Hello,

We build paper-feed modules for a large copier manufacturer. They reopen our price every year, so we need a feed motor that can follow it down. We need 500,000 a year at 8.50 euros or less, with room for 3 % off each year.

The product is a 12 V brushless motor with its driver and a 100-line encoder built in. It starts and stops for every sheet, both ways, with 0.02 N m rated torque, 0.045 N m peak and 3,900 rpm top speed. The drive must bear 0.05 N m without slipping. The host allows 11 W at the rated point and a mean current of 2 A at most. Speed comes as a pulse train, with start, brake and direction inputs; the encoder returns two differential pairs. It need not hold at rest. A paper jam may stall it until someone comes.

The shaft is 6 mm g6, 16.5 mm beyond the face, with a flat 11.3 mm long leaving 4.8 mm. It carries a 50 g pulley and 20 N of belt pull at the flat's middle.

Our 2 mm steel bracket has a 15 mm centring hole and takes M3 x 6 screws on a 30 mm circle. Seen from the shaft end, counter-clockwise from the connector, they sit at -63, -3, 57 and 177 degrees. A 2.2 mm locating hole sits at 17.3 mm radius and -144 degrees.

The body must stay within 48 mm diameter, or 35 mm from the axis at the connector. Depth behind the face is 38 mm at most, and mass 140 g.

Our lead has a 12-way JST ZH plug, 1.5 mm pitch, 1 A a contact, and may be pulled toward the back with 10 N. Air reaches 40 °C and carries paper dust. Outside plastics must be UL 94 V-0. We expect 10,000 running hours.

Regards,
Purchasing, feed modules

The designer's answer:

**What one sheet asks of the motor**

The belt is the main mechanical load: 20 N at 10.85 mm from the mounting face. Torque is small, but it must come from 12 V at speed. A jam is the main thermal load. At 500,000 a year and 8.50 euros, the large parts should leave a press, mould or sintering die nearly finished, with cutting kept for the fits.

**An inner rotor in a steel cup**

An outer rotor gives more torque for its length, but its magnet would sit near 18 mm radius instead of about 10. Each gram then has about three times the inertia, and this motor starts for every sheet. I put a 22.2 mm rotor inside a fixed 41.9 mm can, which also carries the bracket threads.

The driver cannot sit beside the can, because the 48 mm limit leaves 3 mm a side. It goes behind, as one round board with a tongue for the connector. The encoder runs behind the board. From mounting face to cover back this takes 36 mm.

A 6 mm stack would save 2 mm, but it takes 11.4 W at the rated point against 11 W, and with this winding its peak torque needs crests of 2 x 8 / 6 = 2.7 A, or 1.3 A on a 1 A contact. A stack twice as long makes 40 mm against 38 allowed, so doubling is out; the stack is 8 mm long.

**Torque from 12 V**

Nine teeth face twelve poles. Each tooth carries 88 turns of 0.25 mm wire: 4.3 mm² of copper in a coil section of 1.9 x 4.2 mm. Two millimetres stay free between coils for the winding needle. Three coils in series make a phase, and a delta connection needs three pins and no star joint.

I estimate 0.024 N m/A and 1.9 ohm between pins, about 2.4 ohm warm. The rated torque and the motor's own drag take 0.95 A. At 3,000 rpm the winding generates 314 x 0.024 = 7.5 V; 0.95 A takes another 2.3 V, which leaves 2.2 V for inductance. At 3,900 rpm it generates 9.8 V, and 0.95 A no longer fits. More speed at full torque would need fewer turns and more current, against a 2 A supply and 1 A contacts.

The magnet is one bonded neodymium ring, 1.6 mm thick, with a 0.4 mm air gap. Twelve sintered segments would be stronger, but they mean twelve pieces to place, and the price decides against them. The ring is glued to a sintered core pressed on the shaft. At 0.05 N m the core's seat sees 50 / 3.25 = 15 N.

**Carrying the belt**

The bearing centres are 19 mm apart and the belt acts 12.35 mm beyond the front one. The front bearing carries 20 x 31.35 / 19 = 33 N, the rear 13 N. A sintered bronze sleeve is cheaper, but 33 N on 6 x 5 mm at 1.2 m/s gives about 1.3 MPa m/s, near such a sleeve's limit. I choose shielded ball bearings, a 696 in front and a 695 behind.

The front bearing stands 1 mm proud, so its 15 mm outer ring centres the motor in the bracket and no boss has to be turned. A wave washer pushes on the rear outer ring with 12 N and takes up the play. That push tries to move the front bearing out of its pocket, so its outer ring is bonded. Even 115 mm² of bond at 2 N/mm² holds 230 N.

The shaft is hardened 420 stainless. Its highest plain bending stress is at the relief groove behind the front journal: 225 N mm / 18.2 mm³ = 12 MPa.

**A can and a lid from sheet**

A machined front flange with a separate tube would give good fits at too high a price. The can is drawn from 1.2 mm galvanised steel with the bearing pocket in its face. One chucking then bores the seats for bearing, stack and end shield, so they share an axis. Collars under the M3 threads make 2 mm of metal, nearly four pitches.

An M3 x 6 screw through the bracket enters 4 mm. The winding's crown starts 4.5 mm below the face, and this sets where the stack sits. The end shield is a drawn 1 mm pan with a cup for the rear bearing. Stack and shield stop on separate shoulders, so the stack's height scatter does not move the rear end.

**Knowing the angle**

Without sensors the driver cannot see the poles at rest, and this motor starts under load. Three Hall latches sit 1.2 mm behind the magnet's end, 40 degrees apart, which is 240 electrical degrees. The end shield is open above them.

The encoder disc is punched from 0.2 mm stainless steel. At 11 mm radius, 100 lines have a pitch of 0.69 mm, coarse enough for a 0.34 mm punched slot. A printed film or glass disc would only pay with finer lines. A bought fork sensor reads two channels, or 400 counts a turn.

**Twelve contacts, all used**

Four inputs and two encoder pairs take eight contacts. The other four carry power, two a pole. I estimate 1.8 A at most from the supply, or 0.9 A a contact; one contact a pole would be overloaded. Pins 9 and 10 are ground, 11 and 12 are +12 V.

The board carries a speed controller, six MOSFETs, a 3 A slow-blow fuse and a suppressor. The shunt limits the winding to 0.25 V / 0.125 ohm = 2 A. A timer turns the bridge off after 1 to 4 s above 1.3 A and retries after a rest, which should keep a jam from cooking the winding. Shorting the windings brakes the motor.

**Plastic that locates and closes**

A PBT-GF30 holder lies between shield and board. One moulding spaces the board, seats the Hall latches, guides the phase pins and carries the cover's hooks. Glass filling keeps these positions stiff. The holder's rim and roof show outside, so its PBT is a V-0 grade. The cover is PC-ABS V0 and snaps on with three loops, so it needs no screws.

A 10 N pull on the connector would bend the board's tongue and strain the solder joints. A rib of the holder and two of the cover therefore pinch the tongue. The only internal wires are the winding's own.

**Order of work, and service**

1. Bond the front bearing into the can. Stack and insulate the sheets, press in the pins, wind, solder and varnish.
2. Press the stator in from behind, its key in the can's keyway.
3. Build and balance the rotor, then press its shaft through the front bearing with the inner ring supported.
4. Press in the end shield with the wave washer and stake the can over it at six places.
5. Fit board, holder and code wheel together, with the shaft's tip on an anvil. Drive three M2 screws and solder the phase pins.
6. Snap on the cover and test.

In the field the motor is changed whole: four screws, one plug and the pulley.

**Verdicts and weak spots**

- Rated torque and speed: partly missed. I estimate 0.02 N m up to 3,000 rpm, but 0.01 N m at 3,900 rpm. There 0.02 N m would take 8.2 W at the shaft, which with over 4 W of losses exceeds 11 W. Question to the buyer: up to what speed is it needed?
- Peak: 2 A x 0.024 = 0.048 N m before friction, against 0.045; missed when warm, by estimate. The motor's own drag takes 0.95 x 0.024 - 0.02 = 0.003 N m, which leaves 0.045 and nothing to spare. A bonded neodymium magnet loses about 0.1 % per kelvin, so 40 K of warming leaves 0.043: missed. A low current limit takes more, and more current would overload the contacts, so before release the magnet needs a stronger grade; the test must be made on warm motors.
- 0.05 N m without slip: to be tested on the core's press fit and the magnet's glue.
- Supply: not shown for 0.02 N m at 3,000 rpm; the estimate passes by only 4 %. The shaft takes 6.3 W, the winding 0.95² x 2.4 = 2.2 W, and iron, bearings and driver some 2.1 W: 10.6 W, or 0.88 A, against 11 W. This and the estimate of 1.8 A mean at most are to be tested. Short crests of 2 A put 1 A on a contact, which is all it is rated for.
- Commands, brake and 100 lines: pins and disc provide for them, but the driver's circuit isn't in the model yet; it must be laid out and its function tested. The buyer must also name the starts a minute, so that their heat can be worked out.
- Belt and pulley: met for shaft strength. Even five times 12 MPa, for the groove's sharp corners, is 60 MPa, against a fatigue limit above 200. 10,000 hours: to be tested.
- Shaft, threads, pilot and locating hole: met as drawn. 6 mm g6, 16.5 mm out, with an 11.3 mm flat leaving 4.8; M3 on 30 mm at the four angles asked; a 15 mm ring; 2.2 mm at 17.3 mm and -144 degrees. Screws clear the winding by 0.5 mm.
- Size: met. 41.9 mm in front and 43 mm behind, against 48; 28.7 mm to the connector side and 31.9 mm to its corners, against 35; 36 mm deep, against 38.
- Mass: not shown. About 137 g as drawn, against 140, leaves 3 g for the board's undrawn parts, solder and varnish; to be added up and weighed.
- 10 N on the lead: to be tested with the cover latched.
- Jam, 40 °C and dust: to be tested. Bearing shields and an overlapping cover rim are the only seals; a 0.3 mm gap between can and holder and 0.6 mm under and 0.4 mm beside the connector stay open, and must be closed if dust reaches the encoder.
- V-0: met by specification, if the cover's grade is rated V-0 at 1 mm and the holder's at 0.8 mm. The connector also shows outside, and is ordered with a V-0 housing.
- Price: not costed, so neither 8.50 euros nor the room for 3 % off each year is shown; every piece must first be quoted.

The winding sheds its heat through the steel bracket; on a plastic one, loads above the rating are not allowed. A lead that grounds pin 12 shorts the host's supply, so before release the pin list must be agreed with the buyer and his lead checked against it. The PA6 insulators need quick soldering at the pins. The cover's short loops strain by about 4 % when snapped on, where some 2.5 % is usual for PC-ABS. Before release they must be made springier, and then tested for cracks after the first fitting; the cover is not for repeated opening. How much of the hooks' 0.4 mm hold can be given up for springier loops has to be worked out, and the model still has the short ones.

design.py (build123d, millimetres) builds the pieces and their assembly, and ends with product, the parts list, where each made piece names the folder of its shop programs. Its other words: bodies: what moves as one, the first standing still; joins: how the copies of a body hold; joints: a tree, each at 0 in the pose drawn; cables: drawn only; order: each copy with the way it comes from, and how far; show: about six seconds of the product at work; stands: false if it is held, hung or bolted down; mounted: what a wall, door or bench holds; set: formed after fitting; in_place: wound, tied or threaded where it sits; yearly: how many are made in a year; spec: the ratings, loads, sizes and flows of such a product; drives: what moves each axis; tools: tool points with their payload. Part 1 of 2:

FILE: design.py
"""42 mm brushless servo motor, 12 V, with its driver board and a 100-line encoder under a clip-on cover."""

from math import cos, radians, sin, tan

from build123d import *


# ---- Whole motor: z runs up the shaft from the cover's back; angles run from +x
FACE_Z = 36  # mounting face
PATTERN_TURN = -3  # threads and clips against the hood
HOOD_AT = 270
DRAFT = 1
PRESS = 0.07  # on the diameter, stack and end shield in the can
JOURNAL_FIT = 0.003  # k5; it takes 0.002 of a bearing's clearance, and no outer ring is pressed
BOND_GAP = 0.02  # on the diameter, for retaining compound round the front outer ring
KEY_PLAY = 0.05  # a side, at keys, dowels and pilots
LEAD_IN = 0.3
ROOT_R = 0.4  # inside corners of the mouldings
ON_BASE = (Align.CENTER, Align.CENTER, Align.MIN)

# ---- Bearings: bore, outside, width, inner ring at its faces and at its middle, outer ring's inside
FRONT_BEARING = (6, 15, 5, 7.9, 8.9, 13.3)  # 696ZZ; its outer ring is the motor's pilot
REAR_BEARING = (5, 13, 4, 6.6, 7.6, 11.2)  # 695ZZ
PILOT_H = 1
RING_CHAMFER, DUST_SINK, DUST_T, DUST_CRIMP, DUST_GAP = 0.25, 0.25, 0.15, 0.5, 0.05
DUST_SLITS, DUST_SLIT_W, DUST_SLIT_AT = 3, 0.15, 30  # in each shield's crimped rim
FRONT_BEARING_Z = FACE_Z + PILOT_H - FRONT_BEARING[2]
WAVE_D, WAVE_BORE, WAVE_T, WAVE_H, WAVES = 12.6, 10.4, 0.15, 0.7, 3  # pressed down from 1.3

# ---- Can, from its face
CAN_D, CAN_H, CAN_T = 41.9, 16.7, 1.2
CAN_CORNER, DRAW_R = 0.6, 0.3  # inside radii
SEAT_STOCK, SEAT_R = 0.15, 0.1  # the seats are bored in one chucking instead of sized in the die
POCKET_D, POCKET_DEPTH = FRONT_BEARING[1] + BOND_GAP, FRONT_BEARING[2] - PILOT_H
POCKET_HOLE = 11.5  # the lip bears on the outer ring only
MOUNT_PCD, MOUNT_THREAD, MOUNT_SINK = 30, 3, 3.3  # M3 on PCD 30
MOUNT_ANGLES = [HOOD_AT + PATTERN_TURN + a for a in (-60, 0, 60, 180)]
SCREW_ENTRY, SCREW_CLEAR = 4, 0.5  # the host's screws may enter 4 (M3 x 6 through 2) and then clear the winding's crown
COLLAR_D, COLLAR_H = 3.7, 0.8  # extruded under each thread from the metal of its own hole
LOCATOR_D, LOCATOR_R, LOCATOR_AT = 2.2, 17.3, 126
STATOR_SEAT_D, SHIELD_SEAT_D, SHIELD_SEAT_DEPTH = 39.8, 40.6, 1.3  # stack and end shield each stop on a shoulder of their own
SEAT_LEAD_ANGLE = 20
STAKE_ARC, STAKE_H, STAKE_CUT, STAKE_LUG = 14, 0.25, 0.35, 0.35  # inside the rim

# ---- Stator: nine slots
SLOTS = 9
PITCH = 360 / SLOTS
FIRST_TOOTH = (MOUNT_ANGLES[0] + PITCH / 2) % PITCH  # three of the threads lie over the gaps between coils
TOOTH_ANGLES = [FIRST_TOOTH + k * PITCH for k in range(SLOTS)]
SLOT_ANGLES = [a + PITCH / 2 for a in TOOTH_ANGLES]
STAKE_ANGLES = SLOT_ANGLES[::3] + SLOT_ANGLES[2::3]  # three pairs, between the end shield's notches
LAMINATIONS, LAMINATION_T = 16, 0.5  # stacked to height within half a sheet
STATOR_D, STATOR_BORE = STATOR_SEAT_D + PRESS, 23
TOOTH_W, SHOE_X, YOKE_X, SLOT_BACK, SLOT_MOUTH, SLOT_R = 2, 12.1, 17.7, 18.1, 2.2, 0.3
NOTCHES, NOTCH_D = 3, 1.6  # the stacking jig's keys
STACK_KEY_AT, STACK_KEY_W, STACK_KEY_X, STACK_KEY_R = TOOTH_ANGLES[1], 2, 20.2, 0.15  # runs in the can's keyway
STACK_H = LAMINATIONS * LAMINATION_T

# ---- Insulators, coils and phase pins, from the stack's end
LINER_T, LINER_PLAY, LINER_DEPTH, LINER_DRAFT = 0.65, 0.04, 3.75, 0.5
FRONT_CAP_D, REAR_CAP_D, INSULATOR_BORE, CAP_T = 38.6, 36.6, 23.4, 0.6
CHEEK_T, CHEEK_H, INNER_CHEEK_W, OUTER_CHEEK_W = 0.7, 2.6, 6, 6.6
WOUND = LINER_PLAY + LINER_T  # from the steel to the copper
COIL_BUILD, TURNS, WIRE_D = 1.9, 88, 0.25  # IEC 60317 wire; with its enamel it fills 65% of the coil; 2 stay free between coils for the needle
STATOR_SEAT_DEPTH = SCREW_ENTRY + SCREW_CLEAR + COIL_BUILD + CAP_T
STACK_TOP = FACE_Z - STATOR_SEAT_DEPTH
STACK_Z = STACK_TOP - STACK_H
PIN_R, PIN_ANGLES = 18.2, TOOTH_ANGLES[2:5]  # on the yoke behind the outer cheeks, out of the needle's way
PIN_D, PIN_GRIP, PIN_SEAT, PIN_COLLAR_D, PIN_COLLAR_H = 1, 0.01, CHEEK_H - CAP_T, 1.6, 0.4  # knurled where it is gripped
PIN_BOSS, PIN_Z = 2.3, STACK_Z - CHEEK_H
WRAP_D, WRAP_L, WRAP_GAP, SOLDER_GAP = 1.6, 1.5, 0.3, 0.02  # three turns of each of two wire ends, clear of the collar
WRAP_Z = PIN_Z - PIN_COLLAR_H - WRAP_GAP - WRAP_L
POST_AT, POST_R, POST = TOOTH_ANGLES[8], 18.1, (1.8, 1.5)  # keys the end shield to the stator
LINK_R, RETURN_R, LINK_STEP = 18.3, 18.8, 0.45  # the wires between the coils lie behind the front insulator's outer cheeks

# ---- Rotor: twelve poles
AIR_GAP, MAGNET_T, MAGNET_H, GLUE_GAP = 0.4, 1.6, 10, 0.05
MAGNET_D = STATOR_BORE - 2 * AIR_GAP
ROTOR_TOP = STACK_TOP + 0.5  # the magnet's longer overhang is at the back, for the Hall sensors
ROTOR_Z = ROTOR_TOP - MAGNET_H
CORE_D, CORE_BORE, CORE_GRIP = MAGNET_D - 2 * (MAGNET_T + GLUE_GAP), 6.5, 0.01  # on a knurl
CORE_H = MAGNET_H  # flush, so that the field at the magnet's end keeps one sign across the wall
TRIM_RADII, TRIM_DEPTH, TRIM_DRAFT = (5.2, 7.8), 1.5, 10  # a groove in each end takes the balancing putty

# ---- Driver board
BOARD_Z, BOARD_T, BOARD_D = 13.5, 1, 40
BOARD_TOP = BOARD_Z + BOARD_T
BOARD_BORE, TONGUE_W, TONGUE_Y, BOARD_CORNER = 17, 22.8, 27.4, 1
SCREW_R, SCREW_ANGLES = 15.5, (72, 215, 325)
SCREW_D, SCREW_L, SCREW_HOLE = 2, 4, 2.2  # M2
PIN_HOLE, LEAD_TAIL, LEAD_W, LEAD_PITCH, LEAD_HOLE = 1.2, 1.2, 0.4, 1.27, 0.75
DOWEL_AT, DOWEL_R, DOWEL_D = 307, 16, 2  # on the holder; it clocks the holder on the end shield and the board on the holder

# ---- End shield, from the back of its floor
SHEET = 1
SHIELD_Z = BOARD_Z + SCREW_L - SHEET
SHIELD_H = FACE_Z - CAN_H + SHIELD_SEAT_DEPTH - SHIELD_Z  # the flange stays 0.4 clear of the stack
SHIELD_D, SHIELD_WALL_R, FLANGE_T = SHIELD_SEAT_D + PRESS, 19.2, SHEET - SEAT_STOCK
CUP_SLIP, CUP_HOLE = 0.015, 8.6  # G7: the outer ring slides under the wave washer's push
CUP_DEPTH = REAR_BEARING[2] + WAVE_H
CUP_D = REAR_BEARING[1] + 2 * (SHEET - SEAT_STOCK)
NUT_D, NUT_H = 2.7, 0.4  # the screws run in collars, extruded from the metal of their own holes
PIN_NOTCH, POST_NOTCH, NOTCH_CORNER = (15.8, 6), (16.6, POST[1] + 2 * KEY_PLAY), 0.5  # inner radius, width
REAR_BEARING_Z = SHIELD_Z + SHEET - REAR_BEARING[2]

# ---- Hall sensors: 40 degrees are 240 electrical degrees
HALL_SHIFT = 5  # from the slot's middle: a delta winding is switched 30 electrical degrees from there
HALL_ANGLES, HALL_PHASES = [a - PITCH / 2 + HALL_SHIFT for a in TOOTH_ANGLES[:3]], "WUV"  # the pins are U, V, W
HALL_BODY = (3.15, 4, 1.5)  # flat TO-92, leads formed square in a die
HALL_R, HALL_GAP, HALL_LEAD_R = 10.1, 1.2, 12.6
HALL_SEAT = ROTOR_Z - HALL_GAP - HALL_BODY[2] - BOARD_TOP  # the floor of the holder's pocket, above the board
TOWER_X, TOWER_WALL, TOWER_H, TOWER_PLAY = (8.5, 10.4, 13.9), 0.85, 1, 0.15  # nose, start of the pocket's walls, back
LEAD_SLOT = (1, 3.5)

# ---- Encoder
LINES, OPTICAL_R, LINE_L, LINE_W = 100, 11, 1.8, 0.34
DISC_D, DISC_T, DISC_BORE, DISC_Z = 25.4, 0.2, 7, 7
HUB_TOP, HUB_FLANGE_D, HUB_FLANGE_T, HUB_PLAY, HUB_GRIP = 11.8, 13, 1.2, 0.04, 0.04  # on a knurl
HUB_HEAD_D, HUB_HEAD_H = 8.4, 0.6
DISC_KEYS, DISC_KEY_D = 3, 1  # half-round, in the disc's bore
FORK_AT, FORK_NOSE_R, FORK_BODY, FORK_GAP, FORK_THROAT = 348, 9.4, (7, 6, 10), 1.7, 4
FORK_R = FORK_NOSE_R + FORK_BODY[0] / 2
FORK_LEAD_X, FORK_TAIL, FORK_WINDOW = 2.3, 0.8, (2.2, 6)  # the holder's web is open over the leads' tails
PEG_D, PEG_HOLE, PEG_X, PEG_PITCH = 1, 1.05, -1.8, 4  # two pegs set the fork on the track

# ---- Shaft
SHAFT_D, SHAFT_OUT, TIP_CHAMFER = 6, 16.5, 0.5
OUTPUT_PLAY = 0.008  # g6 beyond the bearing, for a pinion bored H7
FLAT_L, FLAT_DEPTH, FLAT_TURN = 11.3, 1.2, 30
CENTRE_D, CENTRE_DRILL, CENTRE_DEPTH = 2.2, 1, 2.4  # DIN 332 A 1
SHAFT_COLLAR_D, TAIL_D, TAIL_Z, STEP_CHAMFER = 7.8, 4, 5.5, 0.2
RELIEF_W, RELIEF_DEPTH = 0.8, 0.15  # grinding wheel and knurl run out here at each shoulder
TIP_Z = FACE_Z + SHAFT_OUT

# ---- Hood and header
HOOD_Y, HOOD_W, HOOD_Z = 28.7, 26, 5.2
WINDOW_W, SILL_Z = 23.2, 9.2
EAR_W, EAR_L, EAR_Z, EAR_CHAMFER = 27.6, 7, 17.3, 0.3
ROOF_W, ROOF_BEVEL, ROOF_WALL = 25.2, 40, 1
ROOF_STEP, ROOF_STEP_H = 0.08, 0.8
MARK_D, MARK_DEPTH, MARK_PITCH, MARK_Y = 2.9, 0.2, 8.7, 23.5  # ejector seats
HEADER = (21, 5, 3.7)  # JST ZH, side entry
HEADER_ROOM, HEADER_FLOOR = (18.7, 4.2, 2.65), 0.5
WAYS, WAY_PITCH, CONTACT_D, CONTACT_DROP, CONTACT_BACK, CONTACT_TAIL = 12, 1.5, 0.5, 2.2, 0.5, 1.6
KEY_SLOT, LOCK_SLOT, LOCK_BACK = (0.6, 0.8), (0.85, 1.2), 1.6

# ---- Holder, from the board's top
HOLDER_R, HOLDER_H, SPIGOT_R, SPIGOT_H = 21, 4.5, 20.3, 1.2
HOLDER_INSIDE_R, HOLDER_BORE_R, WEB_T, BOARD_PLAY = 19.1, 19.3, 1, 0.2
WEB_TOP = SHIELD_Z - BOARD_TOP
ROOF_TOP, ROOF_T = 3, 1.2
HOLDER_PARTING = ROOF_TOP - ROOF_T / 2
NECK_R, NECK_ARC = 20.2, 75  # the ring is set back above the roof
BOSS_D, NUT_PLAY = 4.8, 0.1
WELL_W, WELL_DRAFT, WELL_WALL, WELL_LIFT, FUNNEL_D = 2.9, 3, 0.85, 0.2, 2  # room for each pin's wrap, with a funnel in its floor
RIB_Y, RIB_T, RIB_X = 23.8, 0.9, 10.9  # the board's tongue is pinched between a rib of the roof and two of the cover

# ---- Clips
CLIP_ANGLES = [HOOD_AT + PATTERN_TURN + a for a in (-60, 60, 180)]
LOOP_W, LOOP_Z, LOOP_EDGE, BAR_Z, SLIT_W, SLIT_CORNER = 8.4, 19, 0.1, 17.85, 1.1, 0.4
LEG_ROOT_R, BAR_R = 20.22, 20.45  # the legs thicken inward toward their roots
HOOK_R, HOOK_ARC, BAY_ARC, BAY_FOOT_R = 20.9, 14, 29, 20.1
GROOVE_W, GROOVE_R, GROOVE_CORNER = 5.7, 20, 0.5

# ---- Cover
BACK_R, BACK_EDGE, WAIST_R, WAIST_Z = 20.7, 0.5, 20.95, 11.2
RIM_R, SWELL_Z, RIM_Z, RIM_INSIDE_R = 21.5, 12.9, 15.4, 20.4
COVER_WALL = 1.3
EAR_T = 1.15
# Five ridges are crushed against the board as the loops latch: they take up the scatter of cover, board and holder, and hold the bars on the hooks
RIDGE_H, RIDGE_CRUSH, RIDGE_W, RIDGE_L, RIDGE_R = 0.15, 0.12, 0.7, 0.6, 19.4
LEDGE_Z = BOARD_Z - RIDGE_H


def polar(r, angle):
    return r * cos(radians(angle)), r * sin(radians(angle))


def ring_of(r, angles, z=0):
    """Places on a circle, each with its x pointing outward."""
    return [Location((*polar(r, a), z), a) for a in angles]


def lean(height, angle=DRAFT):
    return height * tan(radians(angle))


def outline(points, plane=Plane.XY):
    """A polygon; a third number rounds that corner."""
    with BuildSketch(plane) as sketch:
        Polygon(*[p[:2] for p in points], align=None)
        for x, y, radius in (p for p in points if len(p) == 3):
            fillet(sketch.vertices().sort_by_distance((x, y, 0))[0], radius)
    return sketch.sketch


def half_section(points, angle=0):
    """An outline of (radius, z) points, ready to revolve from that angle on."""
    return outline(points, Plane(origin=(0, 0, 0), x_dir=(*polar(1, angle), 0), z_dir=(*polar(1, angle - 90), 0)))


def drafted(sketch, z0, z1, angle=DRAFT):
    """The sketch extruded from z0 to z1, narrowing as it goes."""
    with BuildPart() as prism:
        extrude(sketch, abs(z1 - z0), taper=angle)
        if z1 < z0:
            mirror(about=Plane.XY, mode=Mode.REPLACE)
    return prism.part.moved(Location((0, 0, z0)))


def rounded_pocket(sketch, mouth, floor):
    """A drafted pocket with all of its inside corners rounded."""
    with BuildPart() as pocket:
        add(drafted(sketch, mouth, floor))
        fillet(pocket.edges().filter_by(lambda edge: abs(edge.center().Z - mouth) > ROOT_R), ROOT_R)
    return pocket.part


def pads(places, length, width, corner=0):
    with BuildSketch() as sketch:
        with Locations(*places):
            RectangleRounded(length, width, corner) if corner else Rectangle(length, width)
    return sketch.sketch


def radial_slots(angles, inner, width, corner=0, outer=CAN_D / 2 + 1):
    """Slots from a radius outward."""
    return pads(ring_of((inner + outer) / 2, angles), outer - inner, width, corner)


def drawn_can(trim=0):
    """The cup as it leaves the die, with the bearing pocket drawn inward."""
    r, pocket, floor = CAN_D / 2, FRONT_BEARING[1] / 2 - SEAT_STOCK, SEAT_STOCK - POCKET_DEPTH
    with BuildPart() as cup:
        revolve(half_section([
            (0, floor), (pocket, floor, DRAW_R), (pocket, 0, DRAW_R + CAN_T), (r, 0, CAN_CORNER + CAN_T), (r, -CAN_H - trim),
            (r - CAN_T, -CAN_H - trim), (r - CAN_T, -CAN_T, CAN_CORNER), (pocket + CAN_T, -CAN_T, DRAW_R),
            (pocket + CAN_T, floor - CAN_T, DRAW_R + CAN_T), (0, floor - CAN_T)]), Axis.Z)
    return cup.part


def can_keyway():
    """Ironed into the wall by a rib on the last punch."""
    return radial_slots([STACK_KEY_AT], SHIELD_WALL_R, STACK_KEY_W + 2 * KEY_PLAY, outer=STACK_KEY_X + KEY_PLAY)


def can_seats():
    """The stepped bore for end shield and stack, as (radius, z) from the rim inward."""
    shield, stack, step, lead = SHIELD_SEAT_D / 2, STATOR_SEAT_D / 2, SHIELD_SEAT_DEPTH - CAN_H, lean(LEAD_IN, SEAT_LEAD_ANGLE)
    return [(shield + lead, -CAN_H), (shield, LEAD_IN - CAN_H), (shield, step, SEAT_R), (stack + lead, step), (stack, step + LEAD_IN), (stack, -STATOR_SEAT_DEPTH, SEAT_R)]


def can_blank():
    """The can before it is staked."""
    bearing = POCKET_D / 2
    with BuildPart() as can:
        add(drawn_can())
        with Locations(*ring_of(MOUNT_PCD / 2, MOUNT_ANGLES, -CAN_T - COLLAR_H)):
            Cylinder(COLLAR_D / 2, COLLAR_H, align=ON_BASE)
        with Locations(*ring_of(MOUNT_PCD / 2, MOUNT_ANGLES)):
            CounterSinkHole(MOUNT_THREAD / 2, MOUNT_SINK / 2, CAN_T + COLLAR_H, 90)
        with Locations(polar(LOCATOR_R, LOCATOR_AT)):
            Hole(LOCATOR_D / 2)
        Hole(POCKET_HOLE / 2)
        add(drafted(can_keyway(), -CAN_H, LEAD_IN - STATOR_SEAT_DEPTH, 0), mode=Mode.SUBTRACT)
        revolve(half_section([(0, 0), (0, -POCKET_DEPTH), (bearing, -POCKET_DEPTH), (bearing, 0)]), Axis.Z, mode=Mode.SUBTRACT)
        revolve(half_section([(0, -STATOR_SEAT_DEPTH), (0, -CAN_H), *can_seats()]), Axis.Z, mode=Mode.SUBTRACT)
    return can.part


def make_can():
    lug, cut = SHIELD_SEAT_D / 2 - STAKE_LUG, SHIELD_SEAT_D / 2 + STAKE_CUT
    foot, flange = STAKE_H - CAN_H, SHIELD_SEAT_DEPTH - FLANGE_T - CAN_H
    with BuildPart() as can:
        add(can_blank())
        for angle in STAKE_ANGLES:  # a chisel folds the rim's inner edge onto the end shield's flange
            start = angle - STAKE_ARC / 2
            revolve(half_section([(lug, foot), (cut, foot), (cut, flange), (lug, flange)], start), Axis.Z, STAKE_ARC)
            revolve(half_section([(lug, -CAN_H), (cut, -CAN_H), (cut, foot), (lug, foot)], start), Axis.Z, STAKE_ARC, mode=Mode.SUBTRACT)
    return can.part


def drawn_shield(rim=SHIELD_D / 2 + SEAT_STOCK):
    """The flanged pan as it leaves the die, with the bearing cup drawn out of its floor."""
    wall, flange, cup, floor, outer = SHIELD_WALL_R, SHIELD_H - FLANGE_T, CUP_D / 2, SHEET - CUP_DEPTH + SEAT_STOCK, DRAW_R + SHEET
    with BuildPart() as pan:
        revolve(half_section([
            (0, floor - SHEET), (cup, floor - SHEET, outer), (cup, 0, DRAW_R), (wall, 0, outer), (wall, flange, DRAW_R), (rim, flange),
            (rim, flange + SHEET), (wall - SHEET, flange + SHEET, outer), (wall - SHEET, SHEET, DRAW_R),
            (cup - SHEET, SHEET, outer), (cup - SHEET, floor, DRAW_R), (0, floor)]), Axis.Z)
    return pan.part


def tower_points(play=0):
    """The plan of a Hall sensor's seat about the x axis, so much larger all round."""
    (nose, walls, back), narrow, wide = TOWER_X, HALL_BODY[1] / 2, HALL_BODY[1] / 2 + KEY_PLAY + TOWER_WALL
    side = [(nose - play, narrow + play, ROOT_R), (walls - play, wide + play), (back + play, wide + play, ROOT_R)]
    return [(x, -y, *r) for x, y, *r in side] + side[::-1]


def make_end_shield():
    rim, seat, floor = SHIELD_D / 2, (REAR_BEARING[1] + CUP_SLIP) / 2, SHEET - CUP_DEPTH
    with BuildPart() as shield:
        add(drawn_shield())
        revolve(half_section([(0, SHEET), (0, floor), (seat, floor, SEAT_R), (seat, SHEET)]), Axis.Z, mode=Mode.SUBTRACT)
        revolve(half_section([
            (rim, 0), (rim + SHEET, 0), (rim + SHEET, SHIELD_H + SHEET), (0, SHIELD_H + SHEET), (0, SHIELD_H),
            (rim - lean(LEAD_IN, SEAT_LEAD_ANGLE), SHIELD_H), (rim, SHIELD_H - LEAD_IN)]), Axis.Z, mode=Mode.SUBTRACT)
        Hole(CUP_HOLE / 2)
        with BuildSketch():
            with Locations(*ring_of(0, HALL_ANGLES)):
                add(outline(tower_points(TOWER_PLAY)))
            add(radial_slots(PIN_ANGLES, *PIN_NOTCH, NOTCH_CORNER))
            add(radial_slots([POST_AT], *POST_NOTCH, NOTCH_CORNER))
            with Locations(polar(DOWEL_R, DOWEL_AT)):
                Circle(DOWEL_D / 2 + KEY_PLAY)
        extrude(amount=SHIELD_H, mode=Mode.SUBTRACT)
        with Locations(*ring_of(SCREW_R, SCREW_ANGLES, -NUT_H)):
            Cylinder(NUT_D / 2, NUT_H, align=ON_BASE)
            Hole(SCREW_D / 2)
    return shield.part


def slot_points(inset=0, mouth=SLOT_MOUTH, inner=None):
    """A slot about the x axis, so far inside the steel; with inner, its mouth runs on to that radius."""
    shoe, flank, yoke, back = SHOE_X + inset, TOOTH_W / 2 + inset, YOKE_X - inset, SLOT_BACK - inset
    c, s = polar(1, PITCH / 2)
    tip, *corners = [(x * c + y * s, y * c - x * s) for x, y in ((shoe, (shoe * s - mouth / 2) / c), (shoe, flank), (yoke, flank), (yoke, (back - yoke * c) / s))]
    side = [(inner, -mouth / 2)] * bool(inner) + [tip, *[(*corner, SLOT_R) for corner in corners]]
    return [*side, *[(x, -y, *r) for x, y, *r in reversed(side)]]


def slots(*sizes):
    with BuildSketch() as sketch:
        with PolarLocations(0, SLOTS, SLOT_ANGLES[0]):
            add(outline(slot_points(*sizes)))
    return sketch.sketch


def make_lamination():
    with BuildPart() as lamination:
        with BuildSketch():
            Circle(STATOR_D / 2)
            add(radial_slots([STACK_KEY_AT], SHIELD_WALL_R, STACK_KEY_W, STACK_KEY_R, STACK_KEY_X))
            Circle(STATOR_BORE / 2, mode=Mode.SUBTRACT)
            add(slots(0, SLOT_MOUTH, STATOR_BORE / 2 - 1), mode=Mode.SUBTRACT)
            with PolarLocations(STATOR_D / 2, NOTCHES, FIRST_TOOTH):
                Circle(NOTCH_D / 2, mode=Mode.SUBTRACT)
        extrude(amount=LAMINATION_T)
    return lamination.part


def slot_insulator(cap_d):
    """A cap on the stack's end, with a liner in each slot and two cheeks on each tooth."""
    room = slots(WOUND, SLOT_MOUTH + 2 * LEAD_IN, STATOR_BORE / 2 - 1)
    with BuildPart() as liner:
        extrude(outline(slot_points(LINER_PLAY)), -LINER_DEPTH)
        draft(liner.faces().filter_by(Axis.Z, reverse=True), Plane.XY, -LINER_DRAFT)
        chamfer(liner.edges().group_by(Axis.Z)[0], LINER_T / 4)
    with BuildPart() as insulator:
        Cylinder(cap_d / 2, CAP_T, align=ON_BASE)
        Hole(INSULATOR_BORE / 2)
        with PolarLocations(0, SLOTS, SLOT_ANGLES[0]):
            add(liner.part)
        extrude(room, LINER_DEPTH, both=True, mode=Mode.SUBTRACT)
        for x, width in ((SHOE_X + WOUND - CHEEK_T / 2, INNER_CHEEK_W), (YOKE_X - WOUND + CHEEK_T / 2, OUTER_CHEEK_W)):
            add(drafted(pads(ring_of(x, TOOTH_ANGLES), CHEEK_T, width), CAP_T, CHEEK_H, LINER_DRAFT))
    return insulator.part


def make_front_insulator():
    with BuildPart() as insulator:
        add(slot_insulator(FRONT_CAP_D))
    return insulator.part


def make_rear_insulator():
    """Turned over, with a socket for each phase pin and the post that keys the end shield."""
    with BuildPart() as post:
        add(drafted(pads([(0, 0)], *POST), 0, -CHEEK_H, LINER_DRAFT))
        chamfer(post.edges().filter_by(Axis.X).group_by(Axis.Z)[0], LEAD_IN)
    with BuildPart() as insulator:
        mirror(slot_insulator(REAR_CAP_D), Plane.XY)
        add(drafted(pads(ring_of(PIN_R, PIN_ANGLES), PIN_BOSS, PIN_BOSS), 0, -CHEEK_H, LINER_DRAFT))
        with Locations(*ring_of(POST_R, [POST_AT])):
            add(post.part)
        with Locations(*ring_of(PIN_R, PIN_ANGLES, -CHEEK_H)):
            Cylinder((PIN_D - PIN_GRIP) / 2, PIN_SEAT, align=ON_BASE, mode=Mode.SUBTRACT)
    return insulator.part


def make_coil():
    """One tooth's winding, about the x axis."""
    width, height = TOOTH_W + 2 * WOUND, STACK_H + 2 * CAP_T
    with BuildPart() as coil:
        with BuildSketch(Plane.YZ.offset(SHOE_X + WOUND)):
            RectangleRounded(width + 2 * COIL_BUILD, height + 2 * COIL_BUILD, COIL_BUILD)
            Rectangle(width, height, mode=Mode.SUBTRACT)
        extrude(amount=YOKE_X - SHOE_X - 2 * WOUND)
        fillet(coil.edges().filter_by(GeomType.CIRCLE), 2 * SLOT_R)
    return coil.part


def make_coil_end():
    """The wire ends on a phase pin, stripped, wrapped and soldered; drawn as a plain sleeve."""
    with BuildPart() as wrap:
        Cylinder(WRAP_D / 2, WRAP_L, align=ON_BASE)
        Hole((PIN_D + SOLDER_GAP) / 2)
        fillet(wrap.edges().filter_by(GeomType.CIRCLE).group_by(SortBy.RADIUS)[-1], WIRE_D)
    return wrap.part


def pin_points():
    r, collar, tip, point = PIN_D / 2, PIN_COLLAR_D / 2, BOARD_Z - LEAD_TAIL - PIN_Z, PIN_D / 5
    return [(0, tip), (r - point, tip), (r, tip + LEAD_IN), (r, -PIN_COLLAR_H), (collar, -PIN_COLLAR_H), (collar, 0),
            (r, 0), (r, PIN_SEAT - LEAD_IN), (r - point, PIN_SEAT), (0, PIN_SEAT)]


def make_phase_pin():
    with BuildPart() as pin:
        revolve(half_section(pin_points()), Axis.Z)
    return pin.part


# The shaft's steps from the collar outward: diameter, where it starts, where it ends, chamfer
FRONT_STEPS = [(SHAFT_D + JOURNAL_FIT, FRONT_BEARING_Z, TIP_Z, TIP_CHAMFER)]
REAR_STEPS = [
    (CORE_BORE + CORE_GRIP, ROTOR_TOP, REAR_BEARING_Z + REAR_BEARING[2], STEP_CHAMFER),
    (REAR_BEARING[0] + JOURNAL_FIT, REAR_BEARING_Z + REAR_BEARING[2], HUB_TOP, STEP_CHAMFER),
    (TAIL_D, HUB_TOP, TAIL_Z, LEAD_IN)]
KNURLED_STEPS = REAR_STEPS[::2]  # the seats of core and hub; the others are ground. Knurls are drawn plain


def make_shaft():
    """From the mounting face; the flat looks toward -y."""
    cone = (CENTRE_D - CENTRE_DRILL) / 2 / tan(radians(30))
    with BuildPart() as shaft:
        with Locations((0, 0, ROTOR_TOP - FACE_Z)):
            Cylinder(SHAFT_COLLAR_D / 2, FRONT_BEARING_Z - ROTOR_TOP, align=ON_BASE)
        for d, start, end, edge in FRONT_STEPS + REAR_STEPS:
            start, end, way = start - FACE_Z, end - FACE_Z, 1 if end > start else -1
            r, neck, seat = d / 2, d / 2 - RELIEF_DEPTH, start + way * RELIEF_W
            revolve(half_section([(0, start), (neck, start), (neck, seat), (r, seat), (r, end - way * edge), (r - edge, end), (0, end)]), Axis.Z)
        output = (SHAFT_D - OUTPUT_PLAY) / 2
        revolve(half_section([(output, PILOT_H), (SHAFT_D, PILOT_H), (SHAFT_D, SHAFT_OUT), (output, SHAFT_OUT)]), Axis.Z, mode=Mode.SUBTRACT)
        for end, way in ((SHAFT_OUT, -1), (TAIL_Z - FACE_Z, 1)):  # centres for grinding
            revolve(half_section([
                (0, end), (CENTRE_D / 2, end), (CENTRE_DRILL / 2, end + way * cone), (CENTRE_DRILL / 2, end + way * (CENTRE_DEPTH - lean(CENTRE_DRILL / 2, 31))),
                (0, end + way * CENTRE_DEPTH)]), Axis.Z, mode=Mode.SUBTRACT)
        with Locations((0, FLAT_DEPTH - SHAFT_D / 2, SHAFT_OUT)):
            Box(SHAFT_COLLAR_D, SHAFT_D, FLAT_L, align=(Align.CENTER, Align.MAX, Align.MAX), mode=Mode.SUBTRACT)
    return shaft.part


def core_points(bore=CORE_BORE):
    r, (inner, outer), slope, land = CORE_D / 2, TRIM_RADII, lean(TRIM_DEPTH, TRIM_DRAFT), 0.15
    end = [(bore / 2, LEAD_IN), (CORE_BORE / 2 + land, LEAD_IN), (CORE_BORE / 2 + land + lean(LEAD_IN, 30), 0), (inner, 0), (inner + slope, TRIM_DEPTH, LEAD_IN),
           (outer - slope, TRIM_DEPTH, LEAD_IN), (outer, 0), (r - land - LEAD_IN, 0), (r - land, LEAD_IN), (r, LEAD_IN)]
    return end + [(x, CORE_H - z, *corner) for x, z, *corner in reversed(end)]


def make_rotor_core():
    with BuildPart() as core:
        revolve(half_section(core_points()), Axis.Z)
    return core.part


def make_magnet_ring():
    with BuildPart() as magnet:
        Cylinder(MAGNET_D / 2, MAGNET_H, align=ON_BASE)
        Hole(MAGNET_D / 2 - MAGNET_T)
        chamfer(magnet.edges().filter_by(GeomType.CIRCLE), LEAD_IN / 2)
    return magnet.part


def make_inner_ring(bore, outside, width, land, race, shoulder):
    step = DUST_SINK + DUST_T + DUST_GAP
    side = [(bore / 2, RING_CHAMFER), (bore / 2 + RING_CHAMFER, 0), (land / 2, 0), (land / 2, step), (race / 2, step)]
    with BuildPart() as ring:
        revolve(half_section(side + [(r, width - z) for r, z in reversed(side)]), Axis.Z)
    return ring.part


def make_outer_ring(bore, outside, width, land, race, shoulder):
    """With its balls, and a shield crimped in at each side."""
    side = [(race / 2 + DUST_GAP, DUST_SINK + DUST_T), (land / 2 + DUST_GAP, DUST_SINK + DUST_T), (land / 2 + DUST_GAP, DUST_SINK),
            (shoulder / 2 - DUST_CRIMP, DUST_SINK), (shoulder / 2 - DUST_CRIMP / 2, DUST_GAP), (shoulder / 2, DUST_SINK), (shoulder / 2, 0),
            (outside / 2 - RING_CHAMFER, 0), (outside / 2, RING_CHAMFER)]
    with BuildPart() as ring:
        revolve(half_section(side + [(r, width - z) for r, z in reversed(side)]), Axis.Z)
        with Locations((0, 0, 0), (0, 0, width - DUST_SINK)), PolarLocations((shoulder - DUST_CRIMP) / 2, DUST_SLITS, DUST_SLIT_AT):
            Box(DUST_CRIMP - DUST_GAP, DUST_SLIT_W, DUST_SINK, align=ON_BASE, mode=Mode.SUBTRACT)
    return ring.part


def make_wave_washer():
    def strip(angle):
        z = (WAVE_H - WAVE_T) * (1 - cos(radians(WAVES * angle))) / 2
        return half_section([(WAVE_BORE / 2, z), (WAVE_D / 2, z), (WAVE_D / 2, z + WAVE_T), (WAVE_BORE / 2, z + WAVE_T)], angle)

    with BuildPart() as washer:
        for start in range(0, 360, 360 // WAVES):
            loft([strip(start + a) for a in range(0, 360 // WAVES + 1, 10)])
    return washer.part


def hall_tower():
    """A Hall sensor's seat on the web: a floor for its body, and walls with lead-ins that set its angle."""
    (nose, walls, back), half, top = TOWER_X, HALL_BODY[1] / 2 + KEY_PLAY, HALL_SEAT + TOWER_H
    side = [(half, HALL_SEAT), (half, top - LEAD_IN), (half + lean(LEAD_IN, 30), top)]
    with BuildPart() as tower:
        add(drafted(outline(tower_points()), WEB_TOP, top))
        with Locations((0, 0, HALL_SEAT)):
            Box(2 * walls, 4 * half, TOWER_H, align=ON_BASE, mode=Mode.SUBTRACT)
        extrude(outline(side + [(-y, z) for y, z in reversed(side)], Plane.YZ), back, mode=Mode.SUBTRACT)
    return tower.part


def pin_wells():
    with BuildPart() as well:
        add(drafted(pads([(0, 0)], WELL_W, WELL_W), HOLDER_H, WEB_TOP - WEB_T, WELL_DRAFT))
        fillet(well.edges().group_by(Axis.Z)[1], ROOT_R)
    with BuildPart() as wells:
        with Locations(*ring_of(PIN_R, PIN_ANGLES)):
            add(well.part)
    return wells.part


def make_holder():
    """The ring under the can: a web that seats the board and the Hall sensors, the hood's roof, and three hooks."""
    part, web, pilot, hub, nose = HOLDER_PARTING, WEB_TOP - WEB_T, CUP_D / 2 + KEY_PLAY, BOARD_BORE / 2 - KEY_PLAY, -BOARD_T
    hook_top, outside, middle, ceiling = BAR_Z - BOARD_TOP, HOLDER_R + 1, WEB_TOP - WEB_T / 2, ROOF_TOP - ROOF_T
    roof = pads([(0, -HOOD_Y / 2)], ROOF_W, HOOD_Y)
    with BuildPart() as boss:
        r = BOSS_D / 2
        revolve(half_section([(0, 0), (r - lean(web), 0), (r, web, ROOT_R), (r + 2 * ROOT_R, web), (r + 2 * ROOT_R, middle), (0, middle)]), Axis.Z)
    with BuildPart() as dowel:
        with Locations((0, 0, nose)):
            Cylinder(DOWEL_D / 2, WEB_TOP + SHEET - nose, align=ON_BASE)
        chamfer(dowel.edges().filter_by(GeomType.CIRCLE), LEAD_IN)
    with BuildPart() as holder:
        add(drafted(roof, part, nose))
        add(drafted(roof, part, ROOF_TOP, ROOF_BEVEL))
        add(rounded_pocket(pads([(0, 0)], ROOF_W - 2 * ROOF_WALL, 2 * (HOOD_Y - ROOF_WALL)), nose, ceiling), mode=Mode.SUBTRACT)
        add(drafted(pads([(0, -RIB_Y)], ROOF_W - ROOF_WALL, RIB_T), ceiling, 0))
        with Locations((0, ROOF_STEP - HOOD_Y + lean(part), nose)):
            Box(ROOF_W, 1, ROOF_STEP_H, align=(Align.CENTER, Align.MAX, Align.MIN), mode=Mode.SUBTRACT)
        Hole(BOARD_D / 2 + BOARD_PLAY)
        with BuildPart():  # ring, web and hub
            revolve(half_section([
                (HOLDER_INSIDE_R, 0), (SPIGOT_R - lean(SPIGOT_H, 10), 0), (SPIGOT_R, SPIGOT_H), (HOLDER_R - lean(part - SPIGOT_H), SPIGOT_H), (HOLDER_R, part),
                (HOLDER_R - lean(HOLDER_H - part), HOLDER_H), (HOLDER_BORE_R + lean(HOLDER_H - WEB_TOP), HOLDER_H), (HOLDER_BORE_R, WEB_TOP, 2 * ROOT_R),
                (pilot + LEAD_IN, WEB_TOP), (pilot, WEB_TOP - LEAD_IN), (pilot, middle), (pilot + lean(middle - nose, DRAFT / 2), nose),
                (hub - lean(-nose, 10), nose), (hub, 0), (hub + lean(web, DRAFT / 2), web, ROOT_R), (HOLDER_INSIDE_R - lean(web), web, ROOT_R)]), Axis.Z)
            revolve(half_section([(NECK_R, ROOF_TOP), (outside, ROOF_TOP), (outside, HOLDER_H), (NECK_R - lean(HOLDER_H - ROOF_TOP), HOLDER_H)],
                                 HOOD_AT + PATTERN_TURN - NECK_ARC / 2), Axis.Z, NECK_ARC, mode=Mode.SUBTRACT)
            for angle in CLIP_ANGLES:  # a bay for each loop, and its hook
                revolve(half_section([(BAY_FOOT_R, 0), (outside, 0), (outside, HOLDER_H), (SPIGOT_R - lean(HOLDER_H - part), HOLDER_H), (SPIGOT_R, part)],
                                     angle - BAY_ARC / 2), Axis.Z, BAY_ARC, mode=Mode.SUBTRACT)
                revolve(half_section([(BOARD_D / 2, 0), (SPIGOT_R - lean(SPIGOT_H, 10), 0), (HOOK_R, part), (HOOK_R - lean(hook_top - part), hook_top), (BOARD_D / 2, hook_top)],
                                     angle - HOOK_ARC / 2), Axis.Z, HOOK_ARC)
        with Locations(*ring_of(0, HALL_ANGLES)):
            add(hall_tower())
        extrude(pads(ring_of(HALL_LEAD_R, HALL_ANGLES), *LEAD_SLOT, LEAD_IN), HALL_SEAT, mode=Mode.SUBTRACT)
        extrude(pads(ring_of(FORK_R + FORK_LEAD_X, [FORK_AT]), *FORK_WINDOW, ROOT_R), WEB_TOP, mode=Mode.SUBTRACT)
        with Locations(*ring_of(SCREW_R, SCREW_ANGLES)):
            add(boss.part)
        with Locations(*ring_of(SCREW_R, SCREW_ANGLES, WEB_TOP)):
            CounterBoreHole(SCREW_HOLE / 2, NUT_D / 2 + NUT_PLAY, NUT_H + NUT_PLAY / 2, WEB_TOP)
        with Locations(polar(DOWEL_R, DOWEL_AT)):
            add(dowel.part)
        well = WELL_W / 2 + WELL_WALL
        add(drafted(radial_slots(PIN_ANGLES, PIN_R - well, 2 * well, ROOT_R, PIN_R + WELL_W / 2), middle, WELL_LIFT))
        add(pin_wells(), mode=Mode.SUBTRACT)
        with Locations(*ring_of(PIN_R, PIN_ANGLES, web)):
            CounterSinkHole(PIN_HOLE / 2, FUNNEL_D / 2, web, 90)
        with Locations((0, -MARK_Y, ROOF_TOP)), GridLocations(MARK_PITCH, 0, 3, 1):
            Hole(MARK_D / 2, MARK_DEPTH)
    return holder.part


def clip_steel():
    """The groove under each loop, which runs on upward as the loop's window."""
    depth = 2 * (RIM_R - GROOVE_R)
    with BuildPart() as steel:
        for angle in CLIP_ANGLES:
            with BuildSketch() as groove:
                with Locations(*ring_of(GROOVE_R + depth / 2 - lean(BOARD_Z), [angle])):
                    Rectangle(2 * depth, GROOVE_W + 2 * lean(BOARD_Z, DRAFT / 2))
                Circle(GROOVE_R - lean(BOARD_Z, DRAFT / 2), mode=Mode.SUBTRACT)
                fillet(groove.vertices().sort_by_distance((0, 0, 0))[:2], GROOVE_CORNER)
            add(drafted(groove.sketch, 0, BAR_Z, DRAFT / 2))
    return steel.part


def cover_tub():
    """The cover's outside up to the ledge under the board."""
    hood, waist, ear = HOOD_W / 2 - lean(WAIST_Z - HOOD_Z), HOOD_W / 2, EAR_W / 2
    side = [(hood, HOOD_Z, BACK_EDGE), (waist, WAIST_Z), (ear, SWELL_Z), (ear, LEDGE_Z)]
    with BuildPart() as tub:
        extrude(outline(side + [(-x, *rest) for x, *rest in reversed(side)], Plane.XZ), HOOD_Y)
        extrude(outline([(-HOOD_Y, LEDGE_Z), (-HOOD_Y, 0), (lean(LEDGE_Z) - HOOD_Y, 0)], Plane.YZ), EAR_W, both=True, mode=Mode.SUBTRACT)
        revolve(half_section([(0, 0), (BACK_R, 0, BACK_EDGE), (WAIST_R, WAIST_Z), (RIM_R, SWELL_Z), (RIM_R, LEDGE_Z), (0, LEDGE_Z)]), Axis.Z)
    return tub.part


def cover_room():
    """The room inside the cover, with the header's window."""
    inside, floor = WAIST_R - COVER_WALL, HOOD_Z + COVER_WALL
    with BuildPart() as room:
        revolve(half_section([(0, COVER_WALL), (inside - lean(LEDGE_Z - COVER_WALL), COVER_WALL, BACK_EDGE), (inside, LEDGE_Z), (0, LEDGE_Z)]), Axis.Z)
        with BuildSketch() as backs:  # the wall steps in behind each groove
            with Locations(*ring_of(GROOVE_R, CLIP_ANGLES)):
                Rectangle(4 * COVER_WALL, GROOVE_W + 2 * COVER_WALL)
            Circle(GROOVE_R - COVER_WALL - lean(LEDGE_Z), mode=Mode.SUBTRACT)
            fillet(backs.vertices().sort_by_distance((0, 0, 0))[:2 * len(CLIP_ANGLES)], GROOVE_CORNER)
        add(drafted(backs.sketch, 0, LEDGE_Z), mode=Mode.SUBTRACT)
        add(rounded_pocket(pads([(0, (COVER_WALL - HOOD_Y) / 2)], WINDOW_W, HOOD_Y - COVER_WALL), LEDGE_Z, floor))
        add(drafted(pads([(0, -HOOD_Y)], WINDOW_W, 4 * COVER_WALL), LEDGE_Z, SILL_Z))
        rib = pads([(side * HOOD_W / 2, -RIB_Y) for side in (-1, 1)], HOOD_W - 2 * RIB_X, RIB_T)
        add(drafted(rib, LEDGE_Z, floor, -DRAFT / 2), mode=Mode.SUBTRACT)
    return room.part


def crush_ridges(height=RIDGE_H):
    """One behind each loop and one on each rib of the hood; the crests are flat as far as they are crushed."""
    crest = RIDGE_W * (1 - height / (RIDGE_H + 2 * RIDGE_CRUSH))
    section = outline([(-RIDGE_W / 2, 0), (RIDGE_W / 2, 0), (crest / 2, height), (-crest / 2, height)], Plane.YZ)
    with BuildPart() as ridge:
        extrude(section, RIDGE_L / 2, both=True)
    with BuildPart() as ridges:
        with Locations(*ring_of(RIDGE_R, CLIP_ANGLES, LEDGE_Z), *[(side * (RIB_X + RIDGE_L / 2), -RIB_Y, LEDGE_Z) for side in (-1, 1)]):
            add(ridge.part)
    return ridges.part

def make_cover(ridge_h=RIDGE_H):
    with BuildSketch() as rim:
        Circle(RIM_R)
        add(pads([(0, -HOOD_Y / 2)], EAR_W, HOOD_Y))
        Circle(RIM_INSIDE_R, mode=Mode.SUBTRACT)
        add(pads([(0, -HOOD_Y)], EAR_W - 2 * EAR_T, HOOD_Y), mode=Mode.SUBTRACT)
        add(pads(ring_of(RIM_R, CLIP_ANGLES), 4 * COVER_WALL, LOOP_W + 2 * SLIT_W), mode=Mode.SUBTRACT)
    with BuildPart() as loops:
        top_r = RIM_R - lean(LOOP_Z - LEDGE_Z, DRAFT / 2)
        revolve(half_section([
            (LEG_ROOT_R, LEDGE_Z), (RIM_R, LEDGE_Z), (top_r, LOOP_Z - LOOP_EDGE), (top_r - LOOP_EDGE, LOOP_Z),
            (BAR_R + lean(LEAD_IN, 30), LOOP_Z), (BAR_R + lean(LOOP_Z - BAR_Z, DRAFT / 2), LOOP_Z - LEAD_IN), (BAR_R, BAR_Z)]), Axis.Z)
        add(drafted(pads(ring_of(RIM_R, CLIP_ANGLES), 4 * COVER_WALL, LOOP_W), LEDGE_Z, LOOP_Z, DRAFT / 2), mode=Mode.INTERSECT)
    ears = pads([(side * (EAR_W - EAR_T) / 2, EAR_L / 2 - HOOD_Y) for side in (-1, 1)], EAR_T, EAR_L)
    with BuildPart() as cover:
        add(cover_tub())
        add(cover_room(), mode=Mode.SUBTRACT)
        for sketch, top in ((rim.sketch, RIM_Z), (ears, EAR_Z)):
            add(drafted(sketch, LEDGE_Z, top, DRAFT / 2))
        rim_ends = cover.edges().filter_by(GeomType.LINE).filter_by_position(Axis.Z, RIM_Z - 0.01, RIM_Z + 0.01)
        for place in ring_of(RIM_R, CLIP_ANGLES, RIM_Z):
            fillet(rim_ends.sort_by_distance(place.position)[:2], SLIT_CORNER)
        ear_tops = cover.faces().filter_by_position(Axis.Z, EAR_Z - 0.01, EAR_Z + 0.01).filter_by(Axis.Z)
        chamfer(ear_tops.edges().filter_by(Axis.Y).sort_by(lambda edge: abs(edge.center().X))[:2], EAR_CHAMFER)
        add(loops.part)
        add(clip_steel(), mode=Mode.SUBTRACT)
        add(crush_ridges(ridge_h))
    return cover.part


def on_board(r, angles):
    """Places on the board, which lies in the motor with its parts toward the cover."""
    return ring_of(r, [180 - a for a in angles])


def board_outline():
    with BuildSketch() as sketch:
        Circle(BOARD_D / 2)
        add(pads([(0, -TONGUE_Y / 2)], TONGUE_W, TONGUE_Y))
        fillet(sketch.vertices().filter_by_position(Axis.Y, -TONGUE_Y, -1), BOARD_CORNER / 2)
        Circle(BOARD_BORE / 2, mode=Mode.SUBTRACT)
    return sketch.sketch


def make_driver_board():
    with BuildPart() as board:
        extrude(board_outline(), BOARD_T)
        with Locations(*on_board(SCREW_R, SCREW_ANGLES)):
            Hole(SCREW_HOLE / 2)
        with Locations(*on_board(PIN_R, PIN_ANGLES)):
            Hole(PIN_HOLE / 2)
        with Locations(*on_board(DOWEL_R, [DOWEL_AT])):
            Hole(DOWEL_D / 2 + KEY_PLAY)
        with Locations(*on_board(HALL_LEAD_R, HALL_ANGLES)), GridLocations(0, LEAD_PITCH, 1, 3):
            Hole(LEAD_HOLE / 2)
        with Locations(*on_board(FORK_R + FORK_LEAD_X, [FORK_AT])), GridLocations(0, LEAD_PITCH, 1, 4):
            Hole(LEAD_HOLE / 2)
        with Locations(*on_board(FORK_R + PEG_X, [FORK_AT])), GridLocations(0, PEG_PITCH, 1, 2):
            Hole(PEG_HOLE / 2)
    return board.part


def make_header():
    """From the middle of its mouth's edge on the board; it hangs toward -z."""
    hang = (Align.CENTER, Align.MIN, Align.MAX)
    with BuildPart() as header:
        Box(*HEADER, align=hang)
        with Locations((0, 0, -HEADER_FLOOR)):
            Box(*HEADER_ROOM, align=hang, mode=Mode.SUBTRACT)
        with Locations((0, 0, KEY_SLOT[1] / 2 - CONTACT_DROP)):
            Box(HEADER_ROOM[0] + 2 * KEY_SLOT[0], HEADER_ROOM[1], KEY_SLOT[1], align=hang, mode=Mode.SUBTRACT)
        with Locations((0, LOCK_BACK, -CONTACT_DROP)), GridLocations(HEADER_ROOM[0] - LOCK_SLOT[0], 0, 2, 1):
            Box(*LOCK_SLOT, HEADER[2], align=hang, mode=Mode.SUBTRACT)
        with BuildSketch(Plane.XZ):
            with Locations((0, -CONTACT_DROP)), GridLocations(WAY_PITCH, 0, WAYS, 1):
                Circle(CONTACT_D / 2)
        extrude(amount=-HEADER[1], mode=Mode.SUBTRACT)
    return header.part


def make_header_contact():
    knee, foot = HEADER[1] + CONTACT_D, -CONTACT_D / 2
    with BuildPart() as contact:
        with BuildLine(Plane.YZ):
            FilletPolyline((CONTACT_BACK, -CONTACT_DROP), (knee, -CONTACT_DROP), (knee, foot), (HEADER[1] + CONTACT_TAIL, foot), radius=0.8 * CONTACT_D)
        with BuildSketch(Plane.XZ.offset(-CONTACT_BACK)):
            with Locations((0, -CONTACT_DROP)):
                Circle(CONTACT_D / 2)
        sweep()
    return contact.part


def make_hall_sensor():
    """From its middle lead at the board's top; the body lies under the magnet's end."""
    middle = HALL_SEAT + HALL_BODY[2] / 2
    reach, half, tail = HALL_R - HALL_LEAD_R, LEAD_W / 2, -BOARD_T - LEAD_TAIL
    lead = [(reach, middle - half), (-half, middle - half, half), (-half, tail), (half, tail), (half, middle + half, 3 * half), (reach, middle + half)]
    with BuildPart() as sensor:
        with Locations((reach, 0, middle)):
            Box(*HALL_BODY)
        chamfer(sensor.edges().filter_by(Axis.X).group_by(Axis.Z)[-1], LEAD_W)
        for k in (-1, 0, 1):
            extrude(outline(lead, Plane.XZ.offset(k * LEAD_PITCH)), half, both=True)
    return sensor.part


def make_encoder_sensor():
    """From the middle of its foot on the board; the fork opens toward -x."""
    length, width, _ = FORK_BODY
    hang = (Align.CENTER, Align.CENTER, Align.MAX)
    with BuildPart() as fork:
        Box(*FORK_BODY, align=hang)
        chamfer(fork.edges().filter_by(Axis.Z).group_by(Axis.X)[0], 1)
        with Locations((-length / 2, 0, DISC_Z - DISC_T / 2 - BOARD_Z)):
            Box(2 * FORK_THROAT, width, FORK_GAP, mode=Mode.SUBTRACT)
        with Locations((PEG_X, 0)), GridLocations(0, PEG_PITCH, 1, 2):
            Cylinder(PEG_D / 2, BOARD_T, align=ON_BASE)
        chamfer(fork.edges().group_by(Axis.Z)[-1], PEG_D / 4)
        with Locations((FORK_LEAD_X, 0)), GridLocations(0, LEAD_PITCH, 1, 4):
            Box(LEAD_W, LEAD_W, BOARD_T + FORK_TAIL, align=ON_BASE)
    return fork.part


def hub_points(end):
    """The hub from the disc's seat; end is its outside behind the disc."""
    bore, spigot, top = (TAIL_D - HUB_GRIP) / 2, (DISC_BORE - HUB_PLAY) / 2, HUB_TOP - DISC_Z
    return [(bore, end[-1][1]), (bore, top - LEAD_IN), (bore + lean(LEAD_IN, 20), top), (spigot - lean(top - HUB_FLANGE_T), top), (spigot, HUB_FLANGE_T, LEAD_IN),
            (HUB_FLANGE_D / 2 - lean(HUB_FLANGE_T), HUB_FLANGE_T), (HUB_FLANGE_D / 2, 0), (spigot, 0), *end]


def disc_keys(play=0):
    with BuildSketch() as keys:
        with PolarLocations(DISC_BORE / 2, DISC_KEYS, 180 / DISC_KEYS):
            Circle((DISC_KEY_D - play) / 2)
    return keys.sketch


def make_encoder_hub():
    head = [((DISC_BORE - HUB_PLAY) / 2, -DISC_T), (HUB_HEAD_D / 2, -DISC_T), (HUB_HEAD_D / 2, -DISC_T - HUB_HEAD_H)]  # heat-staked over the disc
    with BuildPart() as hub:
        revolve(half_section(hub_points(head)), Axis.Z)
        extrude(disc_keys(HUB_PLAY), -DISC_T)
    return hub.part


def make_encoder_disc():
    with BuildPart() as disc:
        with BuildSketch():
            Circle(DISC_D / 2)
            Circle(DISC_BORE / 2, mode=Mode.SUBTRACT)
            add(disc_keys(), mode=Mode.SUBTRACT)
            with PolarLocations(OPTICAL_R, LINES):
                SlotOverall(LINE_L, LINE_W, mode=Mode.SUBTRACT)
        extrude(amount=DISC_T)
    return disc.part


def make_screw():
    """ISO 7045 M2 x 4."""
    head_r, head_h = 2, 1.6
    with BuildPart() as screw:
        revolve(half_section([
            (0, -SCREW_L), (SCREW_D / 2 - 0.25, -SCREW_L), (SCREW_D / 2, 0.25 - SCREW_L), (SCREW_D / 2, 0), (head_r, 0), (head_r, head_h, 0.85), (0, head_h)]), Axis.Z)
        for turn in (0, 90):
            extrude(half_section([(-1, head_h), (-0.3, 0.5), (0.3, 0.5), (1, head_h)], turn), 0.25, both=True, mode=Mode.SUBTRACT)
    return screw.part


def wire_point(r, angle, z, outward=0, upward=0, onward=1):
    """A point of the winding wire, which runs counter-clockwise round the stator."""
    (rx, ry), (tx, ty) = polar(1, angle), polar(onward, angle + 90)
    return ["stator", [*polar(r, angle), z], [tx + outward * rx, ty + outward * ry, upward]]


def wire_run(tooth, to, r, z):
    """Out of a coil's flank and along behind the cheeks, up to an angle."""
    first, steps = tooth + 26, max(round((to - tooth - 26) / 15), 1)
    return [wire_point(16.4, tooth + 10, z, 0.4), *[wire_point(r, first + (to - first) * k / steps, z) for k in range(steps + 1)]]


def winding_wires():
    """Delta: each phase runs from one pin through every third coil, and back through a slot to the next pin."""
    crown, wrap, slot = STACK_Z - CAP_T - COIL_BUILD, WRAP_Z + WRAP_L, PITCH / 2
    runs = []
    for k, pin in enumerate(PIN_ANGLES):
        teeth = [pin + 3 * PITCH * n for n in range(3)]
        level, next_pin = STACK_TOP + CAP_T + LINK_STEP * (k + 0.7), PIN_ANGLES[(k + 1) % 3] + 360
        runs.append([wire_point(PIN_R - WRAP_D / 2, pin + 0.5, wrap - WIRE_D, -1, 0.4, 0.2), wire_point(15.9, pin + 3, crown, -1, 0.6, 0.4)])
        runs += [wire_run(a, b - 26, LINK_R, level) + [wire_point(16.4, b - 10, level, -0.4)] for a, b in zip(teeth, teeth[1:])]
        if next_pin - teeth[-1] > PITCH:
            back = wire_run(teeth[-1], next_pin - slot - 12, RETURN_R, level + WIRE_D) + [
                wire_point(17.6, next_pin - slot - 2, level + WIRE_D, -1, -0.1, 0.4), wire_point(16.4, next_pin - slot, STACK_TOP - 1, 0, -1, 0),
                wire_point(16.4, next_pin - slot + 1, STACK_Z, 0, -1, 0.1)]
        else:
            back = [wire_point(16.4, teeth[-1] + 12.5, STACK_Z - CAP_T, 0, -0.5)]
        runs.append(back + [wire_point(16.6, next_pin - 10, crown - LINK_STEP, 0.1, -0.3), wire_point(PIN_R - 0.4, next_pin - 2.2, wrap - WRAP_L / 2, 0.8, -0.5)])
    return [{"d": WIRE_D, "finish": "copper", "through": run} for run in runs]


if __name__ == "__main__":
    lamination, coil, phase_pin, screw = make_lamination(), make_coil(), make_phase_pin(), make_screw()
    coil_end, contact, hall_sensor = make_coil_end(), make_header_contact(), make_hall_sensor()
    assembly = Compound(children=[
        Location((0, 0, FACE_Z)) * make_can(),  # Can-1
        Location((0, 0, FRONT_BEARING_Z)) * make_outer_ring(*FRONT_BEARING),  # Front bearing outer ring-1
        Location((0, 0, FRONT_BEARING_Z)) * make_inner_ring(*FRONT_BEARING),  # Front bearing inner ring-1
        *[Location((0, 0, STACK_Z + k * LAMINATION_T)) * lamination for k in range(LAMINATIONS)],  # Stator lamination
        Location((0, 0, STACK_TOP)) * make_front_insulator(),  # Front insulator-1
        Location((0, 0, STACK_Z)) * make_rear_insulator(),  # Rear insulator-1
        *[place * coil for place in ring_of(0, TOOTH_ANGLES, STACK_Z + STACK_H / 2)],  # Stator coil
        *[place * phase_pin for place in ring_of(PIN_R, PIN_ANGLES, PIN_Z)],  # Phase pin
        *[place * coil_end for place in ring_of(PIN_R, PIN_ANGLES, WRAP_Z)],  # Coil end
        Location((0, 0, FACE_Z), FLAT_TURN) * make_shaft(),  # Shaft-1
        Location((0, 0, ROTOR_Z)) * make_rotor_core(),  # Rotor core-1
        Location((0, 0, ROTOR_Z)) * make_magnet_ring(),  # Rotor magnet-1
        Location((0, 0, REAR_BEARING_Z)) * make_outer_ring(*REAR_BEARING),  # Rear bearing outer ring-1
        Location((0, 0, REAR_BEARING_Z)) * make_inner_ring(*REAR_BEARING),  # Rear bearing inner ring-1
        Location((0, 0, REAR_BEARING_Z - WAVE_H)) * make_wave_washer(),  # Wave washer-1
        Location((0, 0, SHIELD_Z)) * make_end_shield(),  # End shield-1
        Location((0, 0, BOARD_TOP)) * make_holder(),  # Holder-1
        Location((0, 0, BOARD_TOP), (0, 180, 0)) * make_driver_board(),  # Driver board-1
        Location((0, -TONGUE_Y, BOARD_Z)) * make_header(),  # Header-1
        *[Location(((k - (WAYS - 1) / 2) * WAY_PITCH, -TONGUE_Y, BOARD_Z)) * contact for k in range(WAYS)],  # Header contact
        *[place * hall_sensor for place in ring_of(HALL_LEAD_R, HALL_ANGLES, BOARD_TOP)],  # Hall sensor
        *[place * Location((0, 0, 0), (180, 0, 0)) * screw for place in ring_of(SCREW_R, SCREW_ANGLES, BOARD_Z)],  # Board screw
        Location((0, 0, DISC_Z)) * make_encoder_hub(),  # Encoder hub-1
        Location((0, 0, DISC_Z - DISC_T)) * make_encoder_disc(),  # Encoder disc-1
        ring_of(FORK_R, [FORK_AT], BOARD_Z)[0] * make_encoder_sensor(),  # Encoder sensor-1
        Location((0, 0, 0)) * make_cover(),  # Cover-1
    ])


def copies(name, count):
    return [f"{name}-{k + 1}" for k in range(count)]


STACK, COILS, PINS = copies("Stator lamination", LAMINATIONS), copies("Stator coil", SLOTS), copies("Phase pin", 3)
ENDS, HALLS, SCREWS, CONTACTS = copies("Coil end", 3), copies("Hall sensor", 3), copies("Board screw", 3), copies("Header contact", WAYS)
HEADER_NAME = "JST S12B-ZR-SM4A-TF header, 12 pins at 1.5 mm, 50 V, 1 A a contact, UL 94 V-0 housing"
FROM_FRONT, FROM_BACK = [0, 0, 1], [0, 0, -1]

product = {
    "name": "42 mm brushless servo motor with driver and 100-line encoder",
    "yearly": 500000,
